Builders of small tape-guided vehicles need a ready-made drive unit that bolts under their own chassis. It is a differential drive: two separately powered wheels that turn together about an upright axis and steer the vehicle as well as pull it. The vehicle stands on its own castors. The unit must keep its grip on worn factory floors, and must free the vehicle to be pushed by hand when a drive has failed or the route is blocked.

It is sold from a catalogue at a middle price to firms that fit a few at a time, so it must arrive complete and need only bolting on and connecting. It works indoors, dry and dusty, for two shifts a day. The vehicle supplies battery, motor drivers, safety relay and parking brake.

The maker is a machining and sheet-metal shop. At 400 units a year it cannot pay for stamping or die-casting tools, and one fitter assembles each unit with hand tools and an arbor press.

| Need | Target or limit |
|---|---|
| Vehicle with load | 450 kg, 0.3 m/s² on the level, rolling resistance 1.5 % |
| Speed | at least 0.6 m/s |
| Supply; rated motor power in all | 24 V; 230 W |
| Floor dip without wheel slip | 4 mm |
| Height difference between wheels | 15 mm |
| Short overload on one wheel | 1000 N |
| Steering | at least 75° each way |
| Freed for pushing | wheels 10 mm clear, within 4 s, held without power |
| Width, straight ahead | 330 mm |
| Top above floor, in service | 280 mm |
| Reach behind steering axis, free leads aside | 250 mm |
| Clearance under frame, level floor | at least 15 mm |
| Mass | 30 kg |
| Vehicle face | four M8, 99 mm lengthwise x 264 mm across, one plane 185 mm above floor, front pair in line with steering axis; chassis open above for 210 mm between left and right bolts |
| Routine adjustment | wheels stay on |

---

**1. What the floor and the load ask**

Accelerating 450 kg takes 450 x 0.3 = 135 N, and rolling takes 450 x 9.81 x 0.015 = 66 N, so the unit must pull 201 N. On 135 mm wheels that is 6.8 N m each, at 85 rpm for 0.6 m/s. Other cases are a 1000 N blow on one wheel, full opposed torque while steering, and the whole lower frame hanging from the lift.

**2. Steering with the drive motors**

A differential drive steers by unequal wheel speeds, so it needs no steering motor. The pull takes 201 N x 0.6 m/s = 121 W at the tyres, or about 148 W at the motors after losses. With 30 W of the 230 W kept for freeing the wheels, two motors of 100 W fit the limit. Opposed, they turn the frame with 7.8 / 0.0675 x 0.23 = 27 N m.

**3. Getting two motors between two wheels**

A 100 W brushless motor with its 30:1 gearhead is 115 mm long. Two in line with two 50 mm wheels fill 330 mm before there is any shaft or column. So the gearmotors lie fore and aft of the axle, facing opposite ways in a housing 122 mm wide, and each drives its wheel by chain.

- Torque: 0.32 N m x 30 x 0.86 x 0.95 = 7.8 N m, against 6.8 needed. The pair pulls 231 N.
- Chain: 06B, 24 teeth at both ends, 46 links. At the 9.7 N m peak it carries 9.7 / 0.0365 = 266 N.
- Tension: the gearmotor slides 3.5 mm outward in its slots, which takes up 1.6 % of wear. T-head bolts hold themselves, so an open spanner and a lever do the job with the wheels on.

**4. Keeping floor shocks out of the gearheads**

Each wheel turns on two 6004 bearings on a fixed stub axle. The tyre's centre lies between them, so 1000 N puts 1000 x 15 / 24 = 625 N on the outer one, rated 5 kN static. At the carrier's face the axle sees 1000 N x 57.5 mm on 25.6 mm diameter, about 35 MPa; C45 yields near 300. Wheel cores are sand-cast iron, with 1 mm of lean on the cast walls and 3 mm root radii, and polyurethane is moulded round the crown.

**5. Holding both tyres down**

The frame rocks on a 16 mm pin that lies lengthwise, 40 mm above the floor. The low pin shifts less load between the tyres under a side force than one at axle height would. Bushes on both sides of the column stop the frame from pitching under traction.

The column slides 24 mm and rides 8 mm into that. A 24.5 N/mm die spring gives 21 x 24.5 = 515 N there. The hanging parts, about 20 kg, bring the tyres to 710 N. Stood on the column's nut, a spring 112 mm long would end more than 310 mm above the floor in service, so it sits inside the bored shaft.

In a 4 mm dip, spring and weight leave 612 N. Traction loads the two guide bushes with about 1800 N in all, and at 0.08 friction that costs about 140 N. The remaining 472 N at a grip of 0.55 hold 260 N, against 231 N of pull.

**6. A frame that must not flop over**

Hanging, the frame is top-heavy on its low pin. A cone on the sleeve therefore comes down between the coned heads of the stub axles. It narrows the rock to 8.4° riding and 1.3° lifted, and it ends the stroke. The hood then bears only the spring, because the spring cup still stands 1.5 mm above the nut.

The price is less rock as the spring closes, about 0.5° for each millimetre. A 15 mm bump under one wheel needs 15 / 230 = 3.7°. The tilted tyres stand on their edges, so it closes the spring by 15 x 136 / 230 = 8.9 mm. Cone and axle heads slope at 31°, which leaves 3.9° there; 22° would leave 2.8° and stop the frame at a 13 mm bump. The spare 0.2° is 0.4 mm of cone height, yet bends may stray 0.5 mm: tolerances from chassis to cone must be summed, and the cone set to suit both this bump and the clearance of the lifted wheels, which tilt further under a higher cone. The tray's underside is 156 mm above the floor in service, as 3 mm lower a turned tyre could strike it at full rock. Near the end of the stroke, a 1000 N load on one wheel can press cone and head together with up to 1000 x 115 / 48 = 2.4 kN, so the heads are hardened.

**7. Lifting, and staying lifted**

An upright spindle drive loses on height: a 145 mm gearmotor stood on the tray would end 168 + 145 - 8 = 305 mm above the floor in service. Ours lies flat behind the column and turns a cam with an 11 mm throw, whose roller lifts a round disc on the shaft. The disc lets the frame swivel at any height.

- Load: 858 N of spring and 195 N of weight, taken as 1060 N.
- Torque: at 15 mm of lift, 881 N on a 10.2 mm arm is 9 N m. With friction we allow 11 N m, and the gearmotor gives 15.
- Holding: the limit switch halts the cam up to 5° past top. The load can then only press it onto its stop, at 10° with 1060 x 0.011 x sin 10° = 2 N m. No brake is needed. But a switch tripping 0.4 mm early cuts the motor 1° before top, so its place must allow for that.
- Bearing: the roller's centre is 36 mm in front of the cam bearing's, so the double-row bearing takes 38 N m, which its maker must confirm.

**8. Bolting to the vehicle**

The mount plate's wings lie under the chassis, so the spring presses them against it. Mount plate and hood are 4 mm S355 with four bends each. The folded part ends 12 mm behind the steering axis, so the column stands in a rounded nose ahead of it. Peak traction bends this nose with 287 N x 0.156 m = 45 N m; 1000 N on one wheel, with the cone seated, puts 115 N m on it. The sleeve's 9 mm flange stiffens it, but its strength must be worked out and its flexing tested.

**9. How the shop makes it at 400 a year**

- Housing, shims, mount plate, hood: laser cut; all but the shims folded. No press tools.
- Carriers, cheeks, lift plate: milled from sawn blocks, cross holes in jigs.
- Shaft, sleeve, axles, disc: turned C45, hardened where they run or strike, then ground.
- Sprockets: turned, teeth milled and hardened.
- Wheel cores: sand cast, then turned.
- Tyres: injected round the finished cores.
- Bought: gearmotors, chains, bearings, guide bushes, spring, roller, switches and fasteners.

**10. Leads that survive the swivel**

Each drive motor's eight wires run in one 7 mm sleeve, tied at the housing's edge. A 345 mm loop behind the housing lets the frame turn, and a strap on the lift motor ends it. Two clips keep the front lead off chain and tyre. Limit switches stop the lift at each end.

**11. Order of assembly**

1. Press the bushes into the cheeks and the axles into the carriers; dowel and screw the frame together.
2. Lower the housing over it, push the shims up from below, and screw it down.
3. Build the lift on its plate; press cone, guide bushes and wiper to the sleeve; screw sleeve and lift to the mount plate.
4. Press the stop pin into the shaft and lower the mount over it; fit disc, nut, thrust cartridge and spring. The hood's 25 mm screws reach their nuts while the spring is free and draw it down the last 13 mm.
5. Lower the column through the housing's opening and pin it.
6. Fit gearmotors from below, then sprockets, wheels and chains.
7. Tie the leads and run each motor both ways.

For service, a wheel comes off with one axle screw once its chain is open. An M4 rod draws the spring's seat and bearing out as one cartridge.

**12. Check against the brief**

| Target | Verdict |
|---|---|
| 450 kg at 0.3 m/s² | met: 231 N against 201 |
| Speed | met: 0.71 m/s against 0.6 |
| 24 V, 230 W | met: 2 x 100 + 30 W |
| 4 mm dip | to be tested: 260 N of grip calculated |
| 15 mm between wheels | not shown with tolerances: 3.9° of rock on a 15 mm bump against 3.7° |
| 1000 N on one wheel | to be tested: axle and bearings hold; cone contact and mount plate unproven, to be worked out first |
| Steering | met: 90° each way against 75° |
| Wheels clear | not shown with tolerances: 21.8 - 8 - 3.1 for tilt = 10.7 mm against 10 |
| Lift time, holding | time met: 190° at 83°/s = 2.3 s of 4; holding open until the switch is placed |
| Width | met: 294 mm of 330 |
| Top | met: 251 mm over screw heads, of 280 |
| Behind axis | met: 223 mm of 250 |
| Clearance | met: 22 mm against 15 |
| Mass | met: about 27 kg of 30, estimated |
| Vehicle face | met: slots 9 x 20 mm at 99 x 264 mm, 185 mm up; hood 190 mm wide between them |
| Adjustment | met: spanner and lever, wheels on |
| Dust, two shifts a day | not shown: chains, tyres, bushes and leads need an endurance test |
| Arrives complete | missed until the chains have guards |
| Middle price | not costed; due before release |

The chains run open in dust, and fingers can be drawn in at the sprockets: before release, each chain needs a guard that comes off with the wheels on. Its form has yet to be worked out: it must close the 29 mm gap between housing and wheel above, below and at both ends, cover the outer face of the motor sprocket, which stands clear of the tyre, slip off past the tyre, and stay clear of the leads as the frame swivels. The model still lacks these guards.

Other weak spots stay open. There is no brake in the unit and no steering-angle sensor. The lift needs power, so with a flat battery the wheels cannot be raised; we must ask the buyer whether that counts as a failed drive, and if so add a hand crank. The swivel stops are hard steel without a buffer; their shock needs testing. At full rock, a tyre turned under the tray has only 2 mm of room, which the tolerance sum must cover.

design.py (build123d, millimetres) builds the pieces and their assembly, and ends with product, the parts list, where each made piece names the folder of its shop programs. Its other words: bodies: what moves as one, the first standing still; joins: how the copies of a body hold; joints: a tree, each at 0 in the pose drawn; after: joints that move first; holds_by: the pair that keeps a setting, or hand, or load; stops: copies that meet at the end of a range; couples: gears, screws, belts and cables; followers: pushed along until they touch; rolls: how it runs on the floor; springs: their two ends; cables: drawn only; order: each copy with the way it comes from, and how far; show: about six seconds of the product at work; stands: false if it is held, hung or bolted down; mounted: what a wall, door or bench holds; along: threaded on before the wire is fixed; part_of: the larger machine; yearly: how many are made in a year; spec: the ratings, loads, sizes and flows of such a product; turn: leaves its place by turning; drives: what moves each axis; unit: two parts of one bought reducer or screw. Part 1 of 3:

FILE: design.py
"""AGV differential drive unit: two chain-driven wheels under a sprung swivel column with a cam lift."""
from math import acos, atan2, cos, degrees, pi, radians, sin, sqrt, tan

from build123d import *


# ---------------------------------------------------------------- fits and threads
EDGE = 0.5                                  # lead-in on shaft ends and bores
RUN = 0.05                                  # running clearance, taken off the shaft
SLIP = 0.02                                 # locating clearance, taken off the shaft
OUTER_PRESS, INNER_PRESS = 0.02, 0.01       # interference of the bearing rings that are pressed
AXLE_FIT = 0.01                             # g6: the wheels slide off their axles by hand
PRESS = 0.04                                # H7/s6: pivot bushes, guide bushes and stub axles
CONE_PRESS = 0.06                           # H7/u6: the levelling cone
RAMP = 1.5                                  # length of the lead-in of a pressed seat
CLOSING = 0.08                              # the pivot bushes are bored so much over; pressing takes 0.03 of it
DOWEL_FIT = 0.02                            # dowel holes are reamed so much under to press, or over to slip
PITCH = {3: 0.5, 4: 0.7, 5: 0.8, 6: 1.0, 8: 1.25}
CLEAR = {3: 3.2, 4: 4.5, 5: 5.5, 6: 6.6, 8: 9}
COARSE = 7                                  # M6 holes whose place depends on a bend
HEAD = {3: (5.5, 2.5), 4: (7, 3), 5: (8.5, 4), 6: (10, 5), 8: (13, 6)}      # ISO 4762: head, key

# ---------------------------------------------------------------- pose
TILT = 8.5
TILT_RANGE = 9                              # each way when fully down, until the sleeve meets an axle carrier
SWIVEL = 9
SWIVEL_RANGE = 90                           # each way from straight ahead
STROKE = 24                                 # of the suspension; the vehicle rides 8 into it, on its own castors

# ---------------------------------------------------------------- wheels
WHEEL_D, WHEEL_W, TYRE_R = 135, 50, 4
WHEEL_Y = 90                                # inner face
AXLE_Z = WHEEL_D / 2
CORE_D, RIM_D, HUB_D, HUB_L = 108, 92, 62, 44
INNER_HUB_D, WEB_FROM, WEB_TO = 66, 19, 31
CROWN_D, SIDEWALL, RIM_BEVEL = 120, 5, 1.5  # the tyre wraps round the core's crown, which keys it and keeps its wall even
DRAFT, CAST_R = 1, 3                        # lean of the cast walls in mm, and their root radius
BEARING_ID, BEARING_OD, BEARING_W, BEARING_RING = 20, 42, 12, 27            # 6004-2RS
BEARING_SEAT = BEARING_OD - OUTER_PRESS
LIP_D, LIP_T = 32, 4                        # hub lip and sprocket spigot shut the bearings in
BEARING_GAP = HUB_L - 2 * LIP_T - 2 * BEARING_W
COLLAR_D, OUTER_SPACER_ID = 26, 37
SPACER_RIB = (36, 4)                        # centres the inner spacer in the outer one until the axle is through
WASHER_D, WASHER_T, SPACER_FLANGE, SPACER_L = 34, 3, 2.5, 7
WASHER_BOSS, END_GAP = 4, 0.5               # a boss stiffens each end washer, and the shaft stands back from it
AXLE_SCREW = 20                             # M6
HUB_PCD, HUB_SCREWS, HUB_SCREW = 52, 6, 20  # M4
SPIGOT_PLAY = 0.2                           # round the sprocket's spigot and at its end, so that the flange seats

# ---------------------------------------------------------------- chain 06B-1 and sprockets to ISO 606
CHAIN_P, ROLLER_D, CHAIN_INNER, CHAIN_PIN = 9.525, 6.35, 5.72, 3.3
LINK_H, LINK_WAIST, LINK_T, CHAIN_W = 8.2, 6.4, 1.2, 13
TEETH, SPAN_LINKS = 24, 11
CHAIN_Y = 79
PITCH_R = CHAIN_P / 2 / sin(pi / TEETH)
CENTRES = SPAN_LINKS * CHAIN_P
TIP_D, TOOTH_W, TOOTH_TAPER, TAPER_H = 77.5, 5.3, 1, 4
SEAT_R, SEAT_ANGLE, FLANK_R = 3.25, 136, 24
SPROCKET_Y = CHAIN_Y - TOOTH_W / 2
DRIVE_HUB_D, DRIVEN_HUB_D, SPROCKET_WASHER_D = 54, 63, 29
SPROCKET_BOSS, SPROCKET_SCREW = 2, 16       # of the end washer, and its M6 screw
SET_SCREW_Z, SET_SCREW = 14, 12             # M6, on the key

# ---------------------------------------------------------------- housing
HOUSING_L, HOUSING_W, HOUSING_TOP, HOUSING_BOTTOM = 296, 122, 122, 24
SHEET, SHEET_R = 3, 3                       # bend radius of one thickness
CORNER_GAP, RELIEF_W, RELIEF_DEPTH = 0.4, 3, 8          # open corners and bend reliefs
OPENING_D = 80
TOP_SCREWS = [(x, y) for y in (44, -44) for x in (25, -25)]
SIDE_SCREWS = [(x, z) for z in (103, 40) for x in (23, -23)]
SHORT_SCREW = 10                            # M6
ACCESSORY_HOLES = [(s * x, t * y) for x, y in ((135, 40), (56, 15)) for s in (1, -1) for t in (1, -1)]      # M4, for tape sensors
CLIP_HOLES = [(-76, -40), ACCESSORY_HOLES[3]]           # M4, for the clips that keep the front lead off chain and tyre
HOUSING_TAPS = ACCESSORY_HOLES + CLIP_HOLES[:1]
TIE_SLOT, TIE_SLOT_AT = (10, 5), (120, -49)
TENSION = (-1, 3.5)                         # the gearmotor slides so far in and out: 1.6 % of chain wear
DROP_SLOT = 20                              # its bare shaft leaves the wall downward
WALL_Y = HOUSING_W / 2 - SHEET

# ---------------------------------------------------------------- drive gearmotors: 90 mm frame, four bolts on 104, shaft 18
FRAME, FRAME_PCD, FRAME_R = 90, 104, 4
MOTOR_L, MOTOR_FLANGE, MOTOR_FLAT, GEARHEAD_L = 57, 8, 52, 58
BACK_D, OUTLET, OUTLET_AT = 72, (9, 16, 12), (12, -40)
OUTPUT_OFFSET, OUTPUT_D, OUTPUT_L, BOSS_D, BOSS_L = 18, 18, 42, 40, 5
SEAL_LAND = (24, 1)                         # of the output; it stands so far out of the boss and backs the sprocket's spacer
KEY, KEY_L, KEY_SEAT, KEYWAY = 6, 20, 3.5, 2.8          # DIN 6885 A 6 x 6
MOTOR_Z, MOTOR_BOLT, MOTOR_WASHER = 68.5, 80, (8.4, 16, 1.6)
T_HEAD = (8, 18, 5.5)                       # DIN 261: the heads lie against the motor's case, so one spanner sets the chain
SPRING_WASHER = (8.1, 12.7, 2)              # DIN 7980 under the bolt heads: the bolts end 2.5 short of the chain
OUTPUT_X = sqrt(CENTRES ** 2 - (MOTOR_Z - AXLE_Z) ** 2)
MOTOR_X = OUTPUT_X - OUTPUT_OFFSET
CHAIN_RISE = degrees(atan2(MOTOR_Z - AXLE_Z, OUTPUT_X))
BOLT_PITCH = FRAME_PCD / sqrt(2)
DRIVE_HUB_L = WALL_Y + OUTPUT_L + END_GAP + SPROCKET_BOSS - SPROCKET_Y
SPROCKET_SPACER_L = SPROCKET_Y - WALL_Y - BOSS_L - SEAL_LAND[1]
STATOR_D, STATOR_BORE, STACK_Z, STACK_L, POLES = 78, 44, -38, 20, 12
ROTOR_SHAFT, SMALL_BEARING = 10, (26, 8)
HALL_Z, BOARD_T, END_WALL = -48, 1.6, 4
STAGES = [(0.7, 12, 48), (0.8, 15, 45), (1.0, 14, 35)]                      # module, pinion, wheel: 30 to 1
STAGE_Z = [(8, 16), (18, 28), (30, 43)]
GEAR_ROOM, LAYSHAFT_D, MESH_GAP = (82, 6, 44), 8, 0.2

# ---------------------------------------------------------------- axle frame
CARRIER_W, CARRIER_Y, CARRIER_BOTTOM, CARRIER_BEVEL = 78, 38, 22, 2.5
WALL_SHIM, SHIM_TOP = 0.5, 112              # the housing drops on with this much room a side; shims of 0.3 to 0.8 then fill it
CARRIER_FACE = WALL_Y - WALL_SHIM
CARRIER_T = CARRIER_FACE - CARRIER_Y
CARRIER_H = HOUSING_TOP - SHEET - CARRIER_BOTTOM
PIVOT_Z, PIVOT_D, PIVOT_GROOVE = 40, 16, (14, 9)
CHEEK_X, CHEEK_T, CHEEK_H, CHEEK_SCREW_PITCH, CHEEK_SCREW = 26, 12, 34, 20, 25
COUNTERBORE = (10.5, 6.5)
CONE_RECESS, CONE_RECESS_Z = (32, 5), 99.5  # room for the levelling cone when the frame rocks
AXLE_HEAD_D, AXLE_HEAD_L, AXLE_FLAT_D = 32, 7, 16       # the heads of the stub axles are the levelling cone's seat
AXLE_Y = CARRIER_Y - AXLE_HEAD_L
DOWEL_D, DOWEL_L, DOWEL_DEPTH = 5, 16, 10
PIVOT_BUSH_D, PIVOT_FLANGE_D, FOOT_PLAY = 20, 23, 0.25

# ---------------------------------------------------------------- column; heights are those of the upright column
SHAFT_D, SHAFT_BOTTOM, SHOULDER_R = 32, 22, 0.5
CHROME = 0.015                              # hard chrome on the journal
JOURNAL_D = SHAFT_D - RUN - 2 * CHROME
FOOT_FLATS, FOOT_H, FOOT_SCREW = 28, 32, 10
STOP_PIN_D, STOP_PIN_L, STOP_PIN_Z, STOP_PIN_OUT = 10, 35, 79.5, 23         # solid, hardened pin ISO 8734
DISC_D, DISC_Z, DISC_T, RECESS_D, RECESS_DEPTH = 86, 200, 8.5, 56, 4
SPANNER_HOLE, SPANNER_R, SPANNER_ANGLES = (4, 4), 37, (135, 180, 225)
NUT_THREAD, NUT_PITCH, NUT_D, NUT_H, NUT_SLOT = 27, 1.5, 45, 10, (5.3, 2.5)             # GB/T 812 M27 x 1.5
NUT_TOP_D, NUT_BEVEL = 34, 30
NUT_Z = DISC_Z + DISC_T - RECESS_DEPTH
SHAFT_TOP = NUT_Z + NUT_H
SPRING_D, SPRING_WIRE, SPRING_COILS, SPRING_FREE, SPRING_RATE = 20, (5, 2.8), 29, 125, 24.5      # JIS B 5012 medium, good for 40 of travel
SPRING_FITTED = 112                         # 319 N down, 515 N riding, 858 N lifted, 907 N on the stop
SPRING_BORE = 20.5
THRUST_ID, THRUST_OD, THRUST_H = 10, 18, 5.5            # F10-18M
SEAT_T, SEAT_PILOT_D, SEAT_SPIGOT_L = 3, 9.8, 6
SEAT_TIP, SEAT_GROOVE, SEAT_CLIP = (9, 1.5), (6, 0.8), (12, 0.7)            # DIN 6799: seat and bearing are one cartridge
SEAT_PILOT_L = SEAT_TIP[1] + SEAT_GROOVE[1] + THRUST_H + 0.2
SEAT_ROD, CLIP_ROOM = 5, (13, 3.5)          # an M4 rod lowers the cartridge into the shaft and draws it out
SLEEVE_D, SLEEVE_TOP, FLANGE_D, FLANGE_T, FLANGE_PCD, FLANGE_SCREW = 50, 168, 78, 9, 65, 12
SLEEVE_BOTTOM, SKIRT_H, SKIRT_D, SKIRT_ID = 77, 32.5, 47.5, 33              # the hardened skirt stops the swivel
BUSH_D, BUSH_L, BUSH_Z = 36, 20, 110        # PTFE-lined, ISO 3547, at both ends of the bore
WIPER_D, WIPER_L = 42, 4
BUSH_PLACES = (BUSH_Z, SLEEVE_TOP - WIPER_L - BUSH_L)
# The levelling cone comes down between the heads of the stub axles and narrows the frame's rock as the spring closes:
# 8.4 degrees riding, 1.3 lifted, none where it seats and ends the stroke. The tyres stay about 2 or more under the tray
CONE_ANGLE, CONE_D, CONE_SMALL_D, CONE_LAND = 31, 64, 53, 2
CONE_NECK_D, CONE_BORE, CONE_TOP = 55, 48, 117.5        # it also shields the lower bush and its journal from dust
CONE_SLOPE = tan(radians(CONE_ANGLE))
CONE_H = (CONE_D - CONE_SMALL_D) / 2 / CONE_SLOPE
CONE_Z = AXLE_Z + AXLE_FLAT_D / 2 + STROKE - (AXLE_Y - CONE_SMALL_D / 2) / CONE_SLOPE

# ---------------------------------------------------------------- mount plate and hood
PLATE, PLATE_R = 4, 4                       # bend radius of one thickness
TRAY_Z, TRAY_W, TRAY_FRONT, TRAY_BACK, RING_D, RING_BLEND = 164, 130, -12, -118, 88, 3
WING_Z, WING_SPAN, WING_FRONT, WING_STEP, WING_R = 193, 294, 20, 95, 5
SLOT, SLOT_X, SLOT_Y = (20, 9), (0, -99), 132           # for M8 bolts into the vehicle
HOOD_TOP, HOOD_BACK, NOSE_D, NOSE_BLEND = 253, -88, 90, 10
FOOT_SPAN, FOOT_R, HOOD_SCREW = 190, 8, 25              # M6: they reach their nuts while the spring is still free
CLINCH_SHANK, CLINCH_BODY = (8.7, 0.9), (11, 4)         # self-clinching nuts under the wings
FOOT_SCREWS = [(x, y) for y in (83, -83) for x in (-21, -79)]
ACCESS_D, ACCESS_X = 11, -37
CUP_D, CUP_H, CUP_DEPTH, CUP_SCREW = 38, 9, 3, 10       # 1.5 over the lock nut at the end of the stroke: the hood bears only the spring
CUP_BORE = 22                               # takes up what the bends of hood and wings stray
CUP_PIN_D, CUP_PIN_L, CUP_PIN_X, CUP_PIN_DEPTH = 3, 8, 13, 5.5
CUP_Z = HOOD_TOP - PLATE - CUP_H
SPRING_Z = CUP_Z + CUP_DEPTH - SPRING_FITTED
THRUST_Z = SPRING_Z - SEAT_T - THRUST_H

# ---------------------------------------------------------------- lift: 60 mm frame, four bolts on 70, shaft 12
THROW = 11                                  # lifts the frame 22; the lower tyre is then 10.7 above the floor
OVER_CENTRE = 10                            # the cam's stops lie so far past its dead centres: the load holds it lifted
CAM_PIN_D, CAM_PIN_L, CAM_PIN_R, CAM_PIN_OUT, CAM_PIN_DEPTH = 4, 16, 23, 5, 13          # its stop pin, ISO 8734
TRACK_W, TRACK_DEPTH = 5, 4                 # the groove in the lift plate in which that pin runs
LIFT_ROLLER_D, LIFT_ROLLER_W, ROLLER_GAP, STUD_L, STUD_THREAD = 16, 11, 0.6, 16, 8          # stud roller KR 16, M6
CAM_BEARING_OD, CAM_BEARING_W, CAM_BEARING_RING = 37, 13, 25
CAM_SEAT = CAM_BEARING_OD - OUTER_PRESS
LIFT_Z = DISC_Z - LIFT_ROLLER_D / 2 + THROW
POST_X, POST_T, POST_W = -70, 15, 90        # the upright plate that carries the lift
POST_SCREW = 12                             # M6
POST_H = HOOD_TOP - TRAY_Z - 2 * PLATE      # tray and crown give the 0.5 that their bends may stray
POST_AXIS = LIFT_Z - TRAY_Z - PLATE
POST_TOP_Y, POST_BOTTOM_Y = 28, 14
LIFT_FRAME, LIFT_PCD, LIFT_BOX_L, LIFT_BOLT = 60, 70, 69, 80
LIFT_PILOT_D, LIFT_PILOT_L = 30, 1.5        # ends 0.5 short of the cam's hub
LIFT_MOTOR_D, LIFT_MOTOR_L, SHIELD_L = 59, 76, 6
LIFT_RATIO, CAN_T, MAGNET_T, ARMATURE_L, ARMATURE_SHAFT = 216, 2.5, 6, 36, 8             # three planetary stages of 6
LIFT_SHAFT_D, LIFT_KEY, LIFT_KEY_L, LIFT_KEY_SEAT, LIFT_KEYWAY = 12, 4, 20, 2.5, 1.8    # DIN 6885 A 4 x 4
CAM_R, CAM_T, CAM_SHOULDER, LOBE_R, LOBE_AT, CAM_SCREW = 22, 16, (24, 1.5), 8, 19, 12
STUD_BOSS_D, STUD_BOSS_L = 13, 6            # keeps the roller's whole width under the disc
CAM_L = CAM_BEARING_W + CAM_SHOULDER[1] + CAM_T
SWITCH = (16, 28, 10.3)                     # miniature V limit switch, holes 22.2 x 10.3
SWITCH_FAR_HOLE, SWITCH_FREE, SWITCH_TRAVEL = 13.3, 16, 2                   # from that hole: free at 16, trips at 14.7 +-0.4, pressed to 14
SWITCH_X = LOBE_AT + LOBE_R + SWITCH_FREE - SWITCH_TRAVEL - SWITCH_FAR_HOLE
SWITCH_UP, PLUNGER_D, SWITCH_SCREW = 7, 4, 16
SWITCH_HOLES = [(SWITCH_X + SWITCH_FAR_HOLE - 10.3, SWITCH_UP + 11.1), (SWITCH_X + SWITCH_FAR_HOLE, SWITCH_UP - 11.1)]
SWITCH_TABS, TAB_L = (SWITCH_X + 3, SWITCH_X + 11), 10

# ---------------------------------------------------------------- wiring
LEAD_D, WIRE_D, TIE_W, TIE_T, TIE_TAIL = 7, 2.2, 3, 1, 59
CORE_WIRE_D, PLUG = 1.8, (13, 7, 14)         # eight-pole plugs of 3 mm pitch
MARKER, TERMINAL, CRIMP_L = (4.5, 12), [(4.5, 12), (2, 15)], 4
TIE_X = TIE_SLOT_AT[0] - 3
CLIP_W, CLIP_T, CLIP_REACH, CLIP_SCREW = 10, 0.8, 9.5, 6
LEAD_Y, LEAD_Z = -HOUSING_W / 2 - LEAD_D / 2 - 0.2, HOUSING_TOP - SHEET / 2

LOW = (Align.CENTER, Align.CENTER, Align.MIN)


# ================================================================ sketches that several pieces share
def polar(radius, angle):
    return radius * cos(radians(angle)), radius * sin(radians(angle))


def rounded(corners, plane=Plane.XY):
    """An outline through corners (x, y) or (x, y, radius)."""
    with BuildSketch() as sketch:
        with BuildLine():
            Polyline([c[:2] for c in corners], close=True)
        make_face()
        for x, y, radius in (c for c in corners if len(c) == 3):
            fillet(sketch.vertices().sort_by_distance((x, y, 0))[0], radius)
    face = sketch.sketch.face()
    return plane * (face if face.normal_at().Z > 0 else -face)


def contour(steps, edge=EDGE, inside=False):
    """Points (r, z) along turned steps [(diameter, end)] that begin at z = 0, with each proud corner chamfered."""
    way, points = (1 if inside else -1), []
    for k, (d, end) in enumerate(steps):
        start = steps[k - 1][1] if k else 0
        proud = [d > 0 and (not 0 <= n < len(steps) or way * (steps[n][0] - d) > 2 * edge) for n in (k - 1, k + 1)]
        points += [(d / 2 + way * edge, start), (d / 2, start + edge)] if proud[0] else [(d / 2, start)]
        points += [(d / 2, end - edge), (d / 2 + way * edge, end)] if proud[1] else [(d / 2, end)]
    return points


def section(outside, bore=None, edge=EDGE):
    """The half section of a turned piece."""
    bore = bore or [(0, outside[-1][1])]
    return rounded(contour(outside, edge) + contour(bore, edge, inside=True)[::-1], Plane.XZ)


def tap_depth(size, reach):
    """Depth of thread for a screw that reaches so far in."""
    return reach + 2 * PITCH[size]


def drill_depth(size, reach):
    return tap_depth(size, reach) + 2 * PITCH[size]


def tapped(size, reach):
    """The half section of a blind tapped hole whose mouth is at z = 0."""
    core, thread, full = (size - PITCH[size]) / 2, tap_depth(size, reach), drill_depth(size, reach)
    return rounded([(0, 0), (size / 2, 0), (size / 2, -thread), (core, -thread), (core, -full), (0, -full - 0.6 * core)], Plane.XZ)


def tap(size, reach, mouths):
    """Cuts blind tapped holes at the mouths, planes whose z points out of the piece."""
    for mouth in mouths:
        revolve(mouth * tapped(size, reach), Axis(mouth.origin, mouth.z_dir), mode=Mode.SUBTRACT)


def mouth(at, out=(0, 0, 1)):
    return Plane(at, z_dir=out)


def thread(size, at, into, length, male=False, pitch=None):
    return {"male": male, "d": size, "pitch": pitch or PITCH[size], "from": list(at), "to": list(Vector(at) + Vector(into) * length)}


def hat_section(crown, brim, span):
    """A bent hat of 4 mm plate: its crown's outer face and its brim's far face lie at these heights."""
    way, half = (1 if crown > brim else -1), TRAY_W / 2
    right = [(half, crown, PLATE_R + PLATE), (half, brim + way * PLATE, PLATE_R), (span / 2, brim + way * PLATE),
             (span / 2, brim), (half - PLATE, brim, PLATE_R + PLATE), (half - PLATE, crown - way * PLATE, PLATE_R)]
    return right + [(-c[0], *c[1:]) for c in right[::-1]]


def tooth_gap():
    """Root, end of the roller seat, middle and end of the flank of the gap that lies on +x."""
    lean = 180 - SEAT_ANGLE / 2
    seat = Vector(PITCH_R, 0) + Vector(polar(SEAT_R, lean))
    centre = seat + Vector(polar(FLANK_R, lean))
    flank = [centre - Vector(polar(FLANK_R, lean + turn)) for turn in (5, 10)]
    return Vector(PITCH_R - SEAT_R, 0), seat, *flank


def tooth_gaps():
    root, seat, middle, end = tooth_gap()
    with BuildSketch(mode=Mode.PRIVATE) as gap:
        with BuildLine():
            ThreePointArc((seat.X, -seat.Y), root, seat)
            mirror(ThreePointArc(seat, middle, end), Plane.XZ)
            Line(end, (end.X, -end.Y))
        make_face()
    with BuildSketch() as gaps:
        with PolarLocations(0, TEETH):
            add(gap.sketch)
    return gaps.sketch


def tooth_rim():
    """Points (r, z) round the toothed plate, whose teeth taper to enter the chain."""
    tip = TIP_D / 2
    return [(tip - TAPER_H, 0), (tip, TOOTH_TAPER), (tip, TOOTH_W - TOOTH_TAPER), (tip - TAPER_H, TOOTH_W)]


# ================================================================ housing and axle frame
def housing_top():
    """The flat of the top, between its bends."""
    x, y, edge = HOUSING_L / 2 - SHEET - SHEET_R, WALL_Y - SHEET_R, HOUSING_W / 2
    end, root = -CARRIER_W / 2, edge - RELIEF_DEPTH
    half = [(x, y), (end, y), (end, root, 1), (end - RELIEF_W, root, 1), (end - RELIEF_W, edge), (-x, edge)]
    return half + [(-c[0], -c[1], *c[2:]) for c in half]


def housing_wall():
    """The left side wall below its bend, in x and z, with its slots."""
    front, top = HOUSING_L / 2 - SHEET - CORNER_GAP, HOUSING_TOP - SHEET - SHEET_R
    middle, travel = sum(TENSION) / 2, TENSION[1] - TENSION[0]
    with BuildSketch() as wall:
        add(rounded([(-CARRIER_W / 2, HOUSING_BOTTOM, 2), (front, HOUSING_BOTTOM), (front, top), (-CARRIER_W / 2, top)]))
        SlotCenterToCenter(2 * AXLE_Z, COLLAR_D + 2, rotation=90, mode=Mode.SUBTRACT)       # the stub axle comes in from below
        with Locations(*SIDE_SCREWS):
            Circle(COARSE / 2, mode=Mode.SUBTRACT)
        with Locations((OUTPUT_X + middle, MOTOR_Z)):
            SlotCenterToCenter(travel, BOSS_D + 1, mode=Mode.SUBTRACT)
        with Locations((OUTPUT_X, MOTOR_Z)):
            Rectangle(DROP_SLOT, MOTOR_Z, align=(Align.CENTER, Align.MAX), mode=Mode.SUBTRACT)
        with Locations((MOTOR_X + middle, MOTOR_Z)), GridLocations(BOLT_PITCH, BOLT_PITCH, 2, 2):
            SlotCenterToCenter(travel, CLEAR[8], mode=Mode.SUBTRACT)
    return wall.sketch


def housing_openings():
    with BuildSketch() as openings:
        Circle(OPENING_D / 2)
        with Locations(*TOP_SCREWS):
            Circle(COARSE / 2)
        with PolarLocations(0, 2), Locations(TIE_SLOT_AT):
            Rectangle(*TIE_SLOT)
    return openings.sketch


def bend_section(plane):
    """A quarter bend of the housing's sheet about the plane's origin."""
    with BuildSketch(plane) as bend:
        Circle(SHEET_R + SHEET)
        Circle(SHEET_R, mode=Mode.SUBTRACT)
        Rectangle(SHEET_R + SHEET, SHEET_R + SHEET, align=Align.MIN, mode=Mode.INTERSECT)
    return bend.sketch


def make_housing():
    x, y, z = HOUSING_L / 2 - SHEET - SHEET_R, WALL_Y - SHEET_R, HOUSING_TOP - SHEET - SHEET_R
    end_plate = [(-HOUSING_W / 2, HOUSING_BOTTOM), (HOUSING_W / 2, HOUSING_BOTTOM), (HOUSING_W / 2, z), (-HOUSING_W / 2, z)]
    with BuildPart() as housing:
        extrude(rounded(housing_top(), Plane.XY.offset(HOUSING_TOP)), -SHEET)
        extrude(Plane.XY.offset(HOUSING_TOP) * housing_openings(), SHEET, dir=(0, 0, -1), mode=Mode.SUBTRACT)
        for s in (1, -1):
            extrude(bend_section(Plane((s * x, s * y, z), (s, 0, 0), (0, -s, 0))), y + HOUSING_W / 2, dir=(0, -s, 0))
            extrude(rounded(end_plate, Plane((s * HOUSING_L / 2, 0, 0), (0, s, 0), (s, 0, 0))), -SHEET)
            extrude(bend_section(Plane((s * x, s * y, z), (0, s, 0), (s, 0, 0))), x + CARRIER_W / 2, dir=(-s, 0, 0))
            extrude(Plane((0, s * WALL_Y, 0), (s, 0, 0), (0, -s, 0)) * housing_wall(), SHEET, dir=(0, s, 0))
        with Locations(*[(x, y, HOUSING_TOP) for x, y in HOUSING_TAPS]):
            Hole(4 / 2, SHEET)
    return housing.part


def shim_outline():
    """In x and z; it is pushed up between carrier and wall, past the stub axle."""
    with BuildSketch() as outline:
        with Locations((0, CARRIER_BOTTOM)):
            RectangleRounded(CARRIER_W, SHIM_TOP - CARRIER_BOTTOM, 3, align=(Align.CENTER, Align.MIN))
        with Locations((0, SHIM_TOP)):
            SlotCenterToCenter(2 * (SHIM_TOP - AXLE_Z), COLLAR_D + 2, rotation=90, mode=Mode.SUBTRACT)
        with Locations(*SIDE_SCREWS):
            Circle(COARSE / 2, mode=Mode.SUBTRACT)
    return outline.sketch


def make_wall_shim():
    with BuildPart() as shim:
        extrude(shim_outline(), WALL_SHIM, dir=(0, 0, 1))
    return shim.part


# The carrier lies with its outer face at z = 0, the axle at the origin and y up.
CARRIER_TOP = CARRIER_BOTTOM + CARRIER_H - AXLE_Z
CARRIER_DOWELS = [(s * (CHEEK_X + CHEEK_T / 2), PIVOT_Z - AXLE_Z) for s in (1, -1)]
CARRIER_BOLTS = [(x, y + s * CHEEK_SCREW_PITCH / 2) for x, y in CARRIER_DOWELS for s in (1, -1)]
CARRIER_TAPS = [(x, z - AXLE_Z) for x, z in SIDE_SCREWS]
CARRIER_TOP_TAPS = [(x, CARRIER_TOP, y - CARRIER_FACE) for x, y in TOP_SCREWS if y > 0]
CARRIER_RECESS = (0, CONE_RECESS_Z - AXLE_Z, -CARRIER_T)


def carrier_outline():
    with BuildSketch() as outline:
        with Locations((0, CARRIER_TOP - CARRIER_H / 2)):
            Rectangle(CARRIER_W, CARRIER_H)
    return outline.sketch


def make_axle_carrier():
    with BuildPart() as carrier:
        extrude(carrier_outline(), -CARRIER_T)
        chamfer(carrier.edges().group_by(Axis.Z)[-1].sort_by(Axis.Y)[-1], CARRIER_BEVEL)     # clears the housing's bend
        with Locations(mouth((0, 0, -CARRIER_T), (0, 0, -1))):
            CounterSinkHole(COLLAR_D / 2, COLLAR_D / 2 + EDGE, counter_sink_angle=90)
        with Locations(CARRIER_RECESS):
            Cylinder(CONE_RECESS[0] / 2, CONE_RECESS[1], align=LOW, mode=Mode.SUBTRACT)
        with Locations(*CARRIER_BOLTS):
            CounterBoreHole(CLEAR[6] / 2, COUNTERBORE[0] / 2, COUNTERBORE[1])
        with Locations(*CARRIER_DOWELS):
            Hole((DOWEL_D + DOWEL_FIT) / 2)
        tap(6, SHORT_SCREW - SHEET, [mouth((x, y, 0)) for x, y in CARRIER_TAPS] + [mouth(at, (0, 1, 0)) for at in CARRIER_TOP_TAPS])
    return carrier.part


CHEEK_REACH = CHEEK_SCREW - CARRIER_T + COUNTERBORE[1]


def cheek_outline():
    with BuildSketch() as outline:
        Rectangle(2 * CARRIER_Y, CHEEK_H)
    return outline.sketch


def make_pivot_cheek():
    with BuildPart() as cheek:
        extrude(cheek_outline(), -CHEEK_T)
        CounterSinkHole(PIVOT_BUSH_D / 2, PIVOT_BUSH_D / 2 + EDGE, counter_sink_angle=90)
        for s in (1, -1):
            tap(6, CHEEK_REACH, [mouth((s * CARRIER_Y, t * CHEEK_SCREW_PITCH / 2, -CHEEK_T / 2), (s, 0, 0)) for t in (1, -1)])
            with Locations(mouth((s * CARRIER_Y, 0, -CHEEK_T / 2), (s, 0, 0))):
                Hole((DOWEL_D - DOWEL_FIT) / 2, DOWEL_DEPTH)
    return cheek.part


PIVOT_FLANGE_T = CHEEK_X - FOOT_FLATS / 2 - FOOT_PLAY
PIVOT_BUSH = [(PIVOT_FLANGE_D, PIVOT_FLANGE_T), (PIVOT_BUSH_D + PRESS, PIVOT_FLANGE_T + CHEEK_T)], [(PIVOT_D + CLOSING, PIVOT_FLANGE_T + CHEEK_T)]
PIVOT_PIN_L = 2 * (CHEEK_X + CHEEK_T)


def make_pivot_bush():
    with BuildPart() as bush:
        revolve(section(*PIVOT_BUSH), Axis.Z)
    return bush.part


def make_pivot_pin():
    with BuildPart() as pin:
        revolve(section([(PIVOT_D - RUN, PIVOT_PIN_L)], edge=2 * EDGE), Axis.Z)
        with BuildSketch(Plane.XZ):                     # groove for the set screw
            with Locations((PIVOT_GROOVE[0] / 2, PIVOT_PIN_L / 2)):
                Rectangle(PIVOT_D, PIVOT_GROOVE[1], align=(Align.MIN, Align.CENTER))
        revolve(axis=Axis.Z, mode=Mode.SUBTRACT)
    return pin.part


# ================================================================ wheels
SPACER_Y = WHEEL_Y + HUB_L - LIP_T
# Head, the seat that is pressed into the carrier, shank and bearing journal.
AXLE = [(AXLE_HEAD_D, AXLE_HEAD_L), (COLLAR_D + PRESS, CARRIER_FACE - AXLE_Y), (COLLAR_D - 0.4, WHEEL_Y + LIP_T - AXLE_Y),
        (BEARING_ID - AXLE_FIT, SPACER_Y + SPACER_L - WASHER_BOSS - END_GAP - AXLE_Y)]
AXLE_OUTSIDE = [(AXLE_FLAT_D / 2, 0), (AXLE_HEAD_D / 2, (AXLE_HEAD_D - AXLE_FLAT_D) / 2 * CONE_SLOPE), *contour(AXLE)[2:5],
                (AXLE[1][0] / 2, AXLE[1][1] - RAMP), *contour(AXLE)[6:]]
AXLE_REACH = AXLE_SCREW - WASHER_T - WASHER_BOSS


def make_stub_axle():
    with BuildPart() as axle:
        revolve(rounded([(0, 0), *AXLE_OUTSIDE, (0, AXLE[-1][1])], Plane.XZ), Axis.Z)
        tap(6, AXLE_REACH, [mouth((0, 0, AXLE[-1][1]))])
    return axle.part


CROWN = contour([(CORE_D, SIDEWALL), (CROWN_D, WHEEL_W - SIDEWALL), (CORE_D, WHEEL_W)])[2:-2]


def core_outline(stock=0):
    """Corners (r, z) of the wheel core from its bore round to its bore; stock stands on the faces that are turned."""
    lean = DRAFT * stock / WEB_FROM
    low, top, hub = -stock, WHEEL_W + stock, HUB_L + stock
    rim = ([(CROWN_D / 2 + stock, low), (CROWN_D / 2 + stock, top), (RIM_D / 2 + lean, top)] if stock else
           [(CORE_D / 2, low), *CROWN, (CORE_D / 2, top), (RIM_D / 2 + RIM_BEVEL, top), (RIM_D / 2, top - RIM_BEVEL)])
    return [(INNER_HUB_D / 2 - lean, low), (INNER_HUB_D / 2 + DRAFT, WEB_FROM, CAST_R), (RIM_D / 2 - DRAFT, WEB_FROM, CAST_R), (RIM_D / 2 + lean, low),
            *rim, (RIM_D / 2 - DRAFT, WEB_TO, CAST_R), (HUB_D / 2 + DRAFT, WEB_TO, CAST_R), (HUB_D / 2 - lean, hub)]


CORE_BORE = [(BEARING_SEAT, HUB_L - LIP_T), (LIP_D, HUB_L)]
HUB_HOLES = [polar(HUB_PCD / 2, 360 * k / HUB_SCREWS) for k in range(HUB_SCREWS)]
DRIVEN_L = WHEEL_Y - SPROCKET_Y
HUB_REACH = HUB_SCREW - DRIVEN_L


def make_wheel_core():
    with BuildPart() as core:
        revolve(rounded(core_outline() + contour(CORE_BORE, inside=True)[::-1], Plane.XZ), Axis.Z)
        tap(4, HUB_REACH, [mouth((x, y, 0), (0, 0, -1)) for x, y in HUB_HOLES])
    return core.part


def make_tyre():
    tread = [(WHEEL_D / 2, WHEEL_W, TYRE_R), (WHEEL_D / 2, 0, TYRE_R)]
    with BuildPart() as tyre:
        revolve(rounded([(CORE_D / 2, 0), *CROWN, (CORE_D / 2, WHEEL_W), *tread], Plane.XZ), Axis.Z)
    return tyre.part


SPACER_BORE = BEARING_ID + 0.1
INNER_SPACER = [(COLLAR_D, (BEARING_GAP - SPACER_RIB[1]) / 2), (SPACER_RIB[0], (BEARING_GAP + SPACER_RIB[1]) / 2), (COLLAR_D, BEARING_GAP)], [(SPACER_BORE, BEARING_GAP)]
OUTER_SPACER = [(BEARING_OD - 0.1, BEARING_GAP)], [(OUTER_SPACER_ID, BEARING_GAP)]
END_SPACER = [(COLLAR_D, SPACER_L - SPACER_FLANGE), (WASHER_D, SPACER_L)], [(SPACER_BORE, SPACER_L)]
WASHER_L = WASHER_BOSS + WASHER_T
AXLE_WASHER = [(BEARING_ID - 0.1, WASHER_BOSS), (WASHER_D, WASHER_L)], [(CLEAR[6], WASHER_L)]
SPROCKET_WASHER = [(OUTPUT_D - 0.2, SPROCKET_BOSS), (SPROCKET_WASHER_D, SPROCKET_BOSS + WASHER_T)], [(CLEAR[6], SPROCKET_BOSS + WASHER_T)]
SPROCKET_SPACER = [(COLLAR_D, SPROCKET_SPACER_L)], [(OUTPUT_D + 0.1, SPROCKET_SPACER_L)]            # sets the chain line


def make_inner_spacer():
    with BuildPart() as spacer:
        revolve(section(*INNER_SPACER), Axis.Z)
    return spacer.part


def make_outer_spacer():
    with BuildPart() as spacer:
        revolve(section(*OUTER_SPACER), Axis.Z)
    return spacer.part


def make_end_spacer():
    with BuildPart() as spacer:
        revolve(section(*END_SPACER), Axis.Z)
    return spacer.part


def make_axle_washer():
    with BuildPart() as washer:
        revolve(section(*AXLE_WASHER), Axis.Z)
    return washer.part


def make_sprocket_washer():
    with BuildPart() as washer:
        revolve(section(*SPROCKET_WASHER), Axis.Z)
    return washer.part


def make_sprocket_spacer():
    with BuildPart() as spacer:
        revolve(section(*SPROCKET_SPACER), Axis.Z)
    return spacer.part


DRIVEN_HUB = [(DRIVEN_HUB_D, DRIVEN_L), (BEARING_OD - SPIGOT_PLAY, DRIVEN_L + LIP_T - SPIGOT_PLAY)]
DRIVEN_OUTSIDE = tooth_rim() + [(DRIVEN_HUB_D / 2, TOOTH_W)] + contour(DRIVEN_HUB)[2:]
DRIVEN_BORE = [(OUTER_SPACER_ID, DRIVEN_HUB[-1][1])]
DRIVE_OUTSIDE = tooth_rim() + [(DRIVE_HUB_D / 2, TOOTH_W)] + contour([(DRIVE_HUB_D, DRIVE_HUB_L)], 2 * EDGE)[2:]
DRIVE_BORE = [(OUTPUT_D, DRIVE_HUB_L)]


def make_wheel_sprocket():
    with BuildPart() as sprocket:
        revolve(rounded(DRIVEN_OUTSIDE + contour(DRIVEN_BORE, inside=True)[::-1], Plane.XZ), Axis.Z)
        extrude(tooth_gaps(), TOOTH_W, dir=(0, 0, 1), mode=Mode.SUBTRACT)
        with Locations(*[(x, y, DRIVEN_L) for x, y in HUB_HOLES]):
            Hole(CLEAR[4] / 2)
    return sprocket.part


def make_motor_sprocket():
    with BuildPart() as sprocket:
        revolve(rounded(DRIVE_OUTSIDE + contour(DRIVE_BORE, inside=True)[::-1], Plane.XZ), Axis.Z)
        extrude(tooth_gaps(), TOOTH_W, dir=(0, 0, 1), mode=Mode.SUBTRACT)
        with BuildSketch():                             # keyway to DIN 6885
            Rectangle(OUTPUT_D / 2 + KEYWAY, KEY, align=(Align.MIN, Align.CENTER))
        extrude(amount=DRIVE_HUB_L, mode=Mode.SUBTRACT)
        with BuildSketch(Plane.YZ):                     # M6 set screw on the key
            with Locations((0, SET_SCREW_Z)):
                Circle(6 / 2)
        extrude(amount=DRIVE_HUB_D, mode=Mode.SUBTRACT)
    return sprocket.part


# ================================================================ column
SHAFT_L, SHOULDER_Z = SHAFT_TOP - SHAFT_BOTTOM, DISC_Z - SHAFT_BOTTOM
SHAFT = [(JOURNAL_D, SHOULDER_Z), (NUT_THREAD, SHAFT_L)]
BORE_FLOOR = THRUST_Z - SHAFT_BOTTOM
SHAFT_BORE = [(0, BORE_FLOOR), (SPRING_BORE, SHAFT_L)]


def make_column_shaft():
    with BuildPart() as shaft:
        revolve(section(SHAFT, SHAFT_BORE), Axis.Z)
        fillet(shaft.edges().filter_by(GeomType.CIRCLE).sort_by_distance((NUT_THREAD / 2, 0, SHOULDER_Z))[0], SHOULDER_R)
        with Locations((0, 0, BORE_FLOOR)):
            Hole(CLIP_ROOM[0] / 2, CLIP_ROOM[1])
        with BuildSketch():                             # flats for the pivot bushes
            with PolarLocations(FOOT_FLATS / 2, 2):
                Rectangle(SHAFT_D, SHAFT_D, align=(Align.MIN, Align.CENTER))
        extrude(amount=FOOT_H, mode=Mode.SUBTRACT)
        with BuildSketch(Plane.YZ):
            with Locations((0, PIVOT_Z - SHAFT_BOTTOM)):
                Circle(PIVOT_D / 2)
            with Locations((0, STOP_PIN_Z - SHAFT_BOTTOM)):
                Circle((STOP_PIN_D - DOWEL_FIT) / 2)
        extrude(amount=SHAFT_D, both=True, mode=Mode.SUBTRACT)
        with Locations(mouth((0, 0, 0), (0, 0, -1))):   # M8 set screw on the pivot pin
            Hole(8 / 2, PIVOT_Z - SHAFT_BOTTOM)
    return shaft.part


DISC = [(DISC_D, DISC_T)], [(NUT_THREAD + 0.1, DISC_T - RECESS_DEPTH), (RECESS_D, DISC_T)]
SPANNER_HOLES = [polar(SPANNER_R, angle) for angle in SPANNER_ANGLES]


def make_lift_disc():
    with BuildPart() as disc:
        revolve(section(*DISC), Axis.Z)
        fillet(disc.edges().filter_by(GeomType.CIRCLE).sort_by_distance((RECESS_D / 2, 0, DISC_T - RECESS_DEPTH))[0], SHOULDER_R)
        with Locations(*[(x, y, DISC_T) for x, y in SPANNER_HOLES]):        # a pin spanner holds the disc while the nut is tightened
            Hole(SPANNER_HOLE[0] / 2, SPANNER_HOLE[1])
    return disc.part


SEAT_L = SEAT_PILOT_L + SEAT_T + SEAT_SPIGOT_L
SEAT = [(SEAT_TIP[0], SEAT_TIP[1] + SEAT_GROOVE[1]), (SEAT_PILOT_D, SEAT_PILOT_L), (SPRING_D, SEAT_PILOT_L + SEAT_T), (SEAT_PILOT_D, SEAT_L)]
SEAT_Z = SPRING_Z - SEAT_T - SEAT_PILOT_L


def make_spring_seat():
    with BuildPart() as seat:
        revolve(section(SEAT), Axis.Z)
        with BuildSketch(Plane.XZ):                     # groove for the clip
            with Locations((SEAT_GROOVE[0] / 2, SEAT_TIP[1])):
                Rectangle(SEAT_PILOT_D, SEAT_GROOVE[1], align=Align.MIN)
        revolve(axis=Axis.Z, mode=Mode.SUBTRACT)
        tap(4, SEAT_ROD, [mouth((0, 0, SEAT_L))])
    return seat.part


CUP = [(CUP_D, CUP_H)], [(CUP_BORE, CUP_DEPTH), (CLEAR[4], CUP_H)]


def make_spring_cup():
    with BuildPart() as cup:
        revolve(section(*CUP), Axis.Z)
        with Locations((CUP_PIN_X, 0, CUP_H)):
            Hole((CUP_PIN_D + DOWEL_FIT) / 2, CUP_PIN_DEPTH)
    return cup.part


SLEEVE_L, FLANGE_TOP = SLEEVE_TOP - SLEEVE_BOTTOM, TRAY_Z - SLEEVE_BOTTOM
CONE_SHOULDER = CONE_TOP - SLEEVE_BOTTOM
CONE_SEAT = CONE_BORE + CONE_PRESS
SLEEVE_OUTSIDE = [*contour([(SKIRT_D, SKIRT_H)])[:2], (SKIRT_D / 2, SKIRT_H - RAMP), (CONE_SEAT / 2, SKIRT_H), (CONE_SEAT / 2, CONE_SHOULDER), (SLEEVE_D / 2, CONE_SHOULDER),
                  *contour([(SLEEVE_D, FLANGE_TOP - FLANGE_T), (FLANGE_D, FLANGE_TOP), (SLEEVE_D, SLEEVE_L)])[2:]]
SLEEVE_BORE = [*contour([(SKIRT_ID, BUSH_Z - SLEEVE_BOTTOM)], inside=True)[:2], (SKIRT_ID / 2, BUSH_Z - SLEEVE_BOTTOM),
               *contour([(SKIRT_ID, BUSH_Z - SLEEVE_BOTTOM), (BUSH_D, SLEEVE_L - WIPER_L), (WIPER_D, SLEEVE_L)], inside=True)[4:]]
FLANGE_HOLES = [polar(FLANGE_PCD / 2, 45 + 90 * k) for k in range(4)]


def make_sleeve():
    with BuildPart() as sleeve:
        revolve(rounded(SLEEVE_OUTSIDE + SLEEVE_BORE[::-1], Plane.XZ), Axis.Z)
        with BuildSketch():                             # the stop pin swings here, from one face of the skirt to the other
            with Locations((STOP_PIN_D / 2, 0)):
                Rectangle(SLEEVE_D, FLANGE_D, align=(Align.MAX, Align.CENTER))
        extrude(amount=SKIRT_H, mode=Mode.SUBTRACT)
        with Locations(*[(x, y, FLANGE_TOP) for x, y in FLANGE_HOLES]):
            Hole(6 / 2)
    return sleeve.part


CONE_L = CONE_TOP - CONE_Z
CONE_OUTSIDE = [(CONE_SMALL_D / 2, 0), (CONE_D / 2, CONE_H), (CONE_D / 2, CONE_H + CONE_LAND), (CONE_NECK_D / 2, CONE_H + CONE_LAND + (CONE_D - CONE_NECK_D) / 2),
                *contour([(CONE_NECK_D, CONE_L)])[2:]]
CONE_INSIDE = contour([(CONE_BORE, CONE_L)], inside=True)


def make_levelling_cone():
    with BuildPart() as cone:
        revolve(rounded(CONE_OUTSIDE + CONE_INSIDE[::-1], Plane.XZ), Axis.Z)
    return cone.part


# ================================================================ mount plate and hood
def nose(diameter, blend):
    """The round nose about the column, on the front edge of the tray or hood."""
    half, back = TRAY_W / 2 - PLATE - PLATE_R, TRAY_FRONT - PLATE
    with BuildSketch() as sketch:
        add(rounded([(back, -half), (TRAY_FRONT, -half), (TRAY_FRONT, -diameter / 2, blend), (0, -diameter / 2),
                     (0, diameter / 2), (TRAY_FRONT, diameter / 2, blend), (TRAY_FRONT, half), (back, half)]))
        Circle(diameter / 2)
    return sketch.sketch


def wing():
    """The flat of the left wing, from its bend outward, with its slots."""
    root, tip = TRAY_W / 2 + PLATE_R, WING_SPAN / 2
    with BuildSketch() as sketch:
        add(rounded([(TRAY_BACK, root), (TRAY_FRONT, root), (TRAY_FRONT, WING_STEP, 2), (WING_FRONT, WING_STEP, WING_R),
                     (WING_FRONT, tip, WING_R), (TRAY_BACK, tip, WING_R)]))
        with Locations(*[(x, SLOT_Y) for x in SLOT_X]):
            SlotOverall(*SLOT, rotation=90, mode=Mode.SUBTRACT)
        with Locations(*[(x, y) for x, y in FOOT_SCREWS if y > 0]):
            Circle(CLINCH_SHANK[0] / 2, mode=Mode.SUBTRACT)
    return sketch.sketch


def tray_holes():
    with BuildSketch() as holes:
        Circle(SLEEVE_D / 2 + 0.2)
        with Locations(*FLANGE_HOLES, (POST_X, POST_BOTTOM_Y), (POST_X, -POST_BOTTOM_Y)):
            Circle(CLEAR[6] / 2)
    return holes.sketch


def make_mount_plate():
    with BuildPart() as mount:
        extrude(rounded(hat_section(TRAY_Z, WING_Z, TRAY_W + 2 * PLATE_R + PLATE), Plane.YZ.offset(TRAY_BACK)), TRAY_FRONT - TRAY_BACK)
        extrude(Plane.XY.offset(TRAY_Z) * nose(RING_D, RING_BLEND), PLATE, dir=(0, 0, 1))
        for flat in (wing(), wing().mirror(Plane.XZ)):
            extrude(Plane.XY.offset(WING_Z) * flat, PLATE, dir=(0, 0, -1))
        extrude(Plane.XY.offset(TRAY_Z) * tray_holes(), PLATE, dir=(0, 0, 1), mode=Mode.SUBTRACT)
    return mount.part


def hood_holes():
    with BuildSketch() as holes:
        with Locations((ACCESS_X, 0)):                  # over the disc's holes: a pin dropped through holds the swivel for fitting
            Circle(ACCESS_D / 2)
        with Locations((POST_X, POST_TOP_Y), (POST_X, -POST_TOP_Y)):
            Circle(CLEAR[6] / 2)
    return holes.sketch


def make_hood():
    with BuildPart() as hood:
        extrude(rounded(hat_section(HOOD_TOP, WING_Z, FOOT_SPAN), Plane.YZ.offset(HOOD_BACK)), TRAY_FRONT - HOOD_BACK)
        corners = hood.edges().filter_by(Axis.Z).group_by(Axis.Y)
        fillet(corners[0] + corners[-1], FOOT_R)
        extrude(Plane.XY.offset(HOOD_TOP) * nose(NOSE_D, NOSE_BLEND), PLATE, dir=(0, 0, -1))
        extrude(Plane.XY.offset(HOOD_TOP) * hood_holes(), PLATE, dir=(0, 0, -1), mode=Mode.SUBTRACT)
        with Locations(*[(x, y, WING_Z + PLATE) for x, y in FOOT_SCREWS]):
            Hole(COARSE / 2, PLATE)
        with Locations((0, 0, HOOD_TOP)):
            Hole(4 / 2, PLATE)
        with Locations((CUP_PIN_X, 0, HOOD_TOP)):
            Hole((CUP_PIN_D - DOWEL_FIT) / 2, PLATE)
    return hood.part


# ================================================================ lift; z runs forward along the cam's axis from the plate's front face, y is up
LIFT_HOLES = [polar(LIFT_PCD / 2, 45 + 90 * k) for k in range(4)]
SWITCH_SEATS = [Rot(0, 180, 0), Rot(0, 0, -OVER_CENTRE)]                    # lowered, lifted
POST_SWITCH_HOLES = [tuple((seat * Pos(x, y)).position)[:2] for seat in SWITCH_SEATS for x, y in SWITCH_HOLES]
TRACK_END = OVER_CENTRE - degrees((TRACK_W - CAM_PIN_D) / 2 / CAM_PIN_R)
TRACK = [polar(CAM_PIN_R, angle) for angle in (180 + TRACK_END, 90, -TRACK_END)]
POST_TAPS = [((s * x, y, -POST_T / 2), (0, way, 0)) for x, y, way in ((POST_TOP_Y, POST_H - POST_AXIS, 1), (POST_BOTTOM_Y, -POST_AXIS, -1)) for s in (1, -1)]


def post_outline():
    with BuildSketch() as outline:
        with Locations((0, POST_H / 2 - POST_AXIS)):
            Rectangle(POST_W, POST_H)
    return outline.sketch


def make_lift_plate():
    with BuildPart() as plate:
        extrude(post_outline(), -POST_T)
        CounterBoreHole(LIFT_PILOT_D / 2, CAM_SEAT / 2, CAM_BEARING_W)
        chamfer(plate.edges().filter_by(GeomType.CIRCLE).sort_by(Axis.Z)[-1], EDGE)
        with BuildSketch():                             # the groove whose ends stop the cam
            SlotArc(Edge.make_three_point_arc(*TRACK), TRACK_W)
        extrude(amount=-TRACK_DEPTH, mode=Mode.SUBTRACT)
        with Locations(*LIFT_HOLES):
            Hole(4 / 2)
        tap(3, SWITCH_SCREW - SWITCH[2], [mouth((x, y, 0)) for x, y in POST_SWITCH_HOLES])
        tap(6, POST_SCREW - PLATE, [mouth(*place) for place in POST_TAPS])
    return plate.part


def cam_outline():
    """The base circle, and the lobe that presses the limit switches."""
    lean = degrees(acos((CAM_R - LOBE_R) / LOBE_AT))
    base = [polar(CAM_R, 180 + s * lean) for s in (1, -1)]
    lobe = [Vector(-LOBE_AT, 0) + Vector(polar(LOBE_R, 180 + s * lean)) for s in (1, -1)]
    with BuildSketch() as sketch:
        with BuildLine():
            ThreePointArc(base[0], (CAM_R, 0), base[1])
            Line(base[1], lobe[1])
            ThreePointArc(lobe[1], (-LOBE_AT - LOBE_R, 0), lobe[0])
            Line(lobe[0], base[0])
        make_face()
    return sketch.sketch


CAM_HUB = [(BEARING_ID + INNER_PRESS, CAM_BEARING_W), (CAM_SHOULDER[0], CAM_L - CAM_T)]
CAM_SCREW_Z, STUD_Z = CAM_L - CAM_T / 2, CAM_L + STUD_BOSS_L


def stud_boss():
    with BuildSketch() as boss:
        with Locations((0, -THROW)):
            Circle(STUD_BOSS_D / 2)
    return boss.sketch

def make_lift_cam():
    with BuildPart() as cam:
        revolve(rounded([(0, 0), *contour(CAM_HUB)[:-2], (CAM_SHOULDER[0] / 2, CAM_L), (0, CAM_L)], Plane.XZ), Axis.Z)
        extrude(Plane.XY.offset(CAM_L) * cam_outline(), CAM_T, dir=(0, 0, -1))
        extrude(Plane.XY.offset(CAM_L) * stud_boss(), STUD_BOSS_L, dir=(0, 0, 1))
        with Locations(mouth((0, 0, 0), (0, 0, -1)), mouth((0, 0, STUD_Z))):
            CounterSinkHole(LIFT_SHAFT_D / 2, LIFT_SHAFT_D / 2 + EDGE, counter_sink_angle=90)
        with BuildSketch():                             # keyway to DIN 6885
            Rectangle(LIFT_SHAFT_D / 2 + LIFT_KEYWAY, LIFT_KEY, align=(Align.MIN, Align.CENTER))
        extrude(amount=CAM_L, mode=Mode.SUBTRACT)
        with BuildSketch(Plane.YZ):                     # M4 set screw on the key
            with Locations((0, CAM_SCREW_Z)):
                Circle(4 / 2)
        extrude(amount=CAM_R, mode=Mode.SUBTRACT)
        tap(6, STUD_L, [mouth((0, -THROW, STUD_Z))])    # reamed for the stud's plain shank
        with Locations(mouth((-CAM_PIN_R, 0, CAM_L - CAM_T), (0, 0, -1))):
            Hole((CAM_PIN_D - DOWEL_FIT) / 2, CAM_PIN_DEPTH)
    return cam.part


# ================================================================ bought: drive gearmotor; z runs outward from the joint of motor and gearhead
def pitch_d(stage, wheel):
    return STAGES[stage][0] * STAGES[stage][1 + wheel]


def gear_d(stage, wheel):
    return pitch_d(stage, wheel) - MESH_GAP


def layshafts():
    first, second, third = [(pitch_d(k, 0) + pitch_d(k, 1)) / 2 for k in range(3)]
    b = Vector(OUTPUT_OFFSET, 0) + Vector(polar(third, 135))
    turn = degrees(atan2(b.Y, b.X) + acos((first ** 2 + b.length ** 2 - second ** 2) / (2 * first * b.length)))
    return polar(first, turn), (b.X, b.Y)


LAYSHAFTS = layshafts()
ROTOR_BEARINGS = (END_WALL - MOTOR_L, -SMALL_BEARING[1] - 1)
SHAFT_END, OUTPUT_REACH = GEARHEAD_L + OUTPUT_L, SPROCKET_SCREW - WASHER_T - SPROCKET_BOSS
KEY_Z = SHAFT_END - KEY_L / 2 - 2


def frame_flange():
    with BuildSketch() as flange:
        RectangleRounded(FRAME, FRAME, FRAME_R)
        with GridLocations(BOLT_PITCH, BOLT_PITCH, 2, 2):
            Circle(8.5 / 2, mode=Mode.SUBTRACT)
    return flange.sketch


def make_motor_case():
    seat, width = SMALL_BEARING
    with BuildPart() as case:
        extrude(frame_flange(), MOTOR_FLANGE, dir=(0, 0, -1))
        with BuildSketch(Plane.XY.offset(-MOTOR_FLANGE)):
            Circle(FRAME / 2 - 1)
            Rectangle(FRAME, MOTOR_FLAT)
            Rectangle(MOTOR_FLAT, FRAME)
        extrude(amount=MOTOR_FLANGE - MOTOR_L)
        with Locations((FRAME / 2, *OUTLET_AT)):        # lead outlet
            Box(*OUTLET, align=(Align.MIN, Align.CENTER, Align.CENTER))
        with Locations((0, 0, -MOTOR_L)):               # recess for the rating plate
            Cylinder(BACK_D / 2, 0.5, align=LOW, mode=Mode.SUBTRACT)
        rear, front = ROTOR_BEARINGS
        room = [(0, rear - 1), (seat / 2 - 2, rear - 1), (seat / 2 - 2, rear), (seat / 2, rear), (seat / 2, rear + width), (seat / 2 + 3, rear + width),
                (seat / 2 + 3, rear), (STATOR_D / 2, rear), (STATOR_D / 2, front), (seat / 2, front), (seat / 2, front + width), (seat / 2 - 2, front + width), (seat / 2 - 2, 0), (0, 0)]
        revolve(rounded(room, Plane.XZ), Axis.Z, mode=Mode.SUBTRACT)
    return case.part


def make_motor_stator():
    yoke = STATOR_D / 2 - 4
    with BuildPart() as stator:
        with BuildSketch():
            Circle(STATOR_D / 2)
            Circle(yoke, mode=Mode.SUBTRACT)
            with PolarLocations(STATOR_BORE / 2, POLES):
                Rectangle(yoke + 1 - STATOR_BORE / 2, 5, align=(Align.MIN, Align.CENTER))
                Rectangle(1.5, 9, align=(Align.MIN, Align.CENTER))
        extrude(amount=STACK_L)
    return stator.part


def make_motor_winding():
    with BuildPart() as winding:
        for k in range(POLES):
            with BuildSketch(Plane((0, 0, STACK_L / 2), (0, 0, 1), (*polar(1, 360 * k / POLES), 0)).offset(STATOR_BORE / 2 + 2)):
                SlotOverall(STACK_L + 9, 11)
                Rectangle(STACK_L, 5, mode=Mode.SUBTRACT)
            extrude(amount=10)
        with BuildSketch(Plane.XY.offset(-6)):          # the ring that links the coils
            Circle(STATOR_D / 2 - 6)
            Circle(STATOR_D / 2 - 9, mode=Mode.SUBTRACT)
        extrude(amount=2)
    return winding.part


def make_hall_board():
    with BuildPart() as board:
        with BuildSketch():
            Circle(STATOR_D / 2)
            Circle(SMALL_BEARING[0] / 2 + 4, mode=Mode.SUBTRACT)
        extrude(amount=BOARD_T)
        with PolarLocations(STATOR_BORE / 2 - 2, 3, -30, 90):               # three Hall sensors
            Box(1.5, 4, STACK_Z - HALL_Z - 1, align=LOW)
    return board.part


def make_motor_rotor():
    start, shaft = ROTOR_BEARINGS[0], ROTOR_SHAFT - RUN
    steps = [(shaft, STACK_Z), (STATOR_BORE - 1, STACK_Z + STACK_L), (shaft, STAGE_Z[0][0] - 2), (gear_d(0, 0), STAGE_Z[0][1] + 1)]
    with BuildPart() as rotor:
        revolve(Pos(0, 0, start) * section([(d, end - start) for d, end in steps]), Axis.Z)
    return rotor.part


def make_rotor_bearing():
    with BuildPart() as bearing:
        revolve(section([SMALL_BEARING], [(ROTOR_SHAFT, SMALL_BEARING[1])], 0.3), Axis.Z)
    return bearing.part


def make_gearhead_case():
    room, floor, roof = GEAR_ROOM
    with BuildPart() as case:
        extrude(frame_flange(), GEARHEAD_L, dir=(0, 0, 1))
        with Locations((OUTPUT_OFFSET, 0, GEARHEAD_L)):
            Cylinder(BOSS_D / 2, BOSS_L, align=LOW)
            Hole(SEAL_LAND[0] / 2 + 0.2, BOSS_L)
        with Locations((0, 0, floor)):
            Cylinder(room / 2, roof - floor, align=LOW, mode=Mode.SUBTRACT)
            Hole(ROTOR_SHAFT / 2 + 1, floor)
        with Locations((OUTPUT_OFFSET, 0, roof)):
            Cylinder(BEARING_OD / 2, BEARING_W, align=LOW, mode=Mode.SUBTRACT)
        with Locations((OUTPUT_OFFSET, 0, 1)):
            Cylinder(ROTOR_SHAFT / 2, floor, align=LOW, mode=Mode.SUBTRACT)
        with Locations(*[(x, y, 1) for x, y in LAYSHAFTS]):
            Cylinder(LAYSHAFT_D / 2, roof + floor, align=LOW, mode=Mode.SUBTRACT)
    return case.part


def layshaft_section(stage):
    shaft, (_, floor, roof) = LAYSHAFT_D - RUN, GEAR_ROOM
    steps = [(shaft, STAGE_Z[stage][0]), (gear_d(stage, 1), STAGE_Z[stage][1]), (shaft, STAGE_Z[stage + 1][0]), (gear_d(stage + 1, 0), STAGE_Z[stage + 1][1]), (shaft, roof + floor + 0.9)]
    return Pos(0, 0, 1.1) * section([(d, end - 1.1) for d, end in steps])


def make_first_gear():
    with BuildPart() as gear:
        revolve(layshaft_section(0), Axis.Z)
    return gear.part


def make_second_gear():
    with BuildPart() as gear:
        revolve(layshaft_section(1), Axis.Z)
    return gear.part
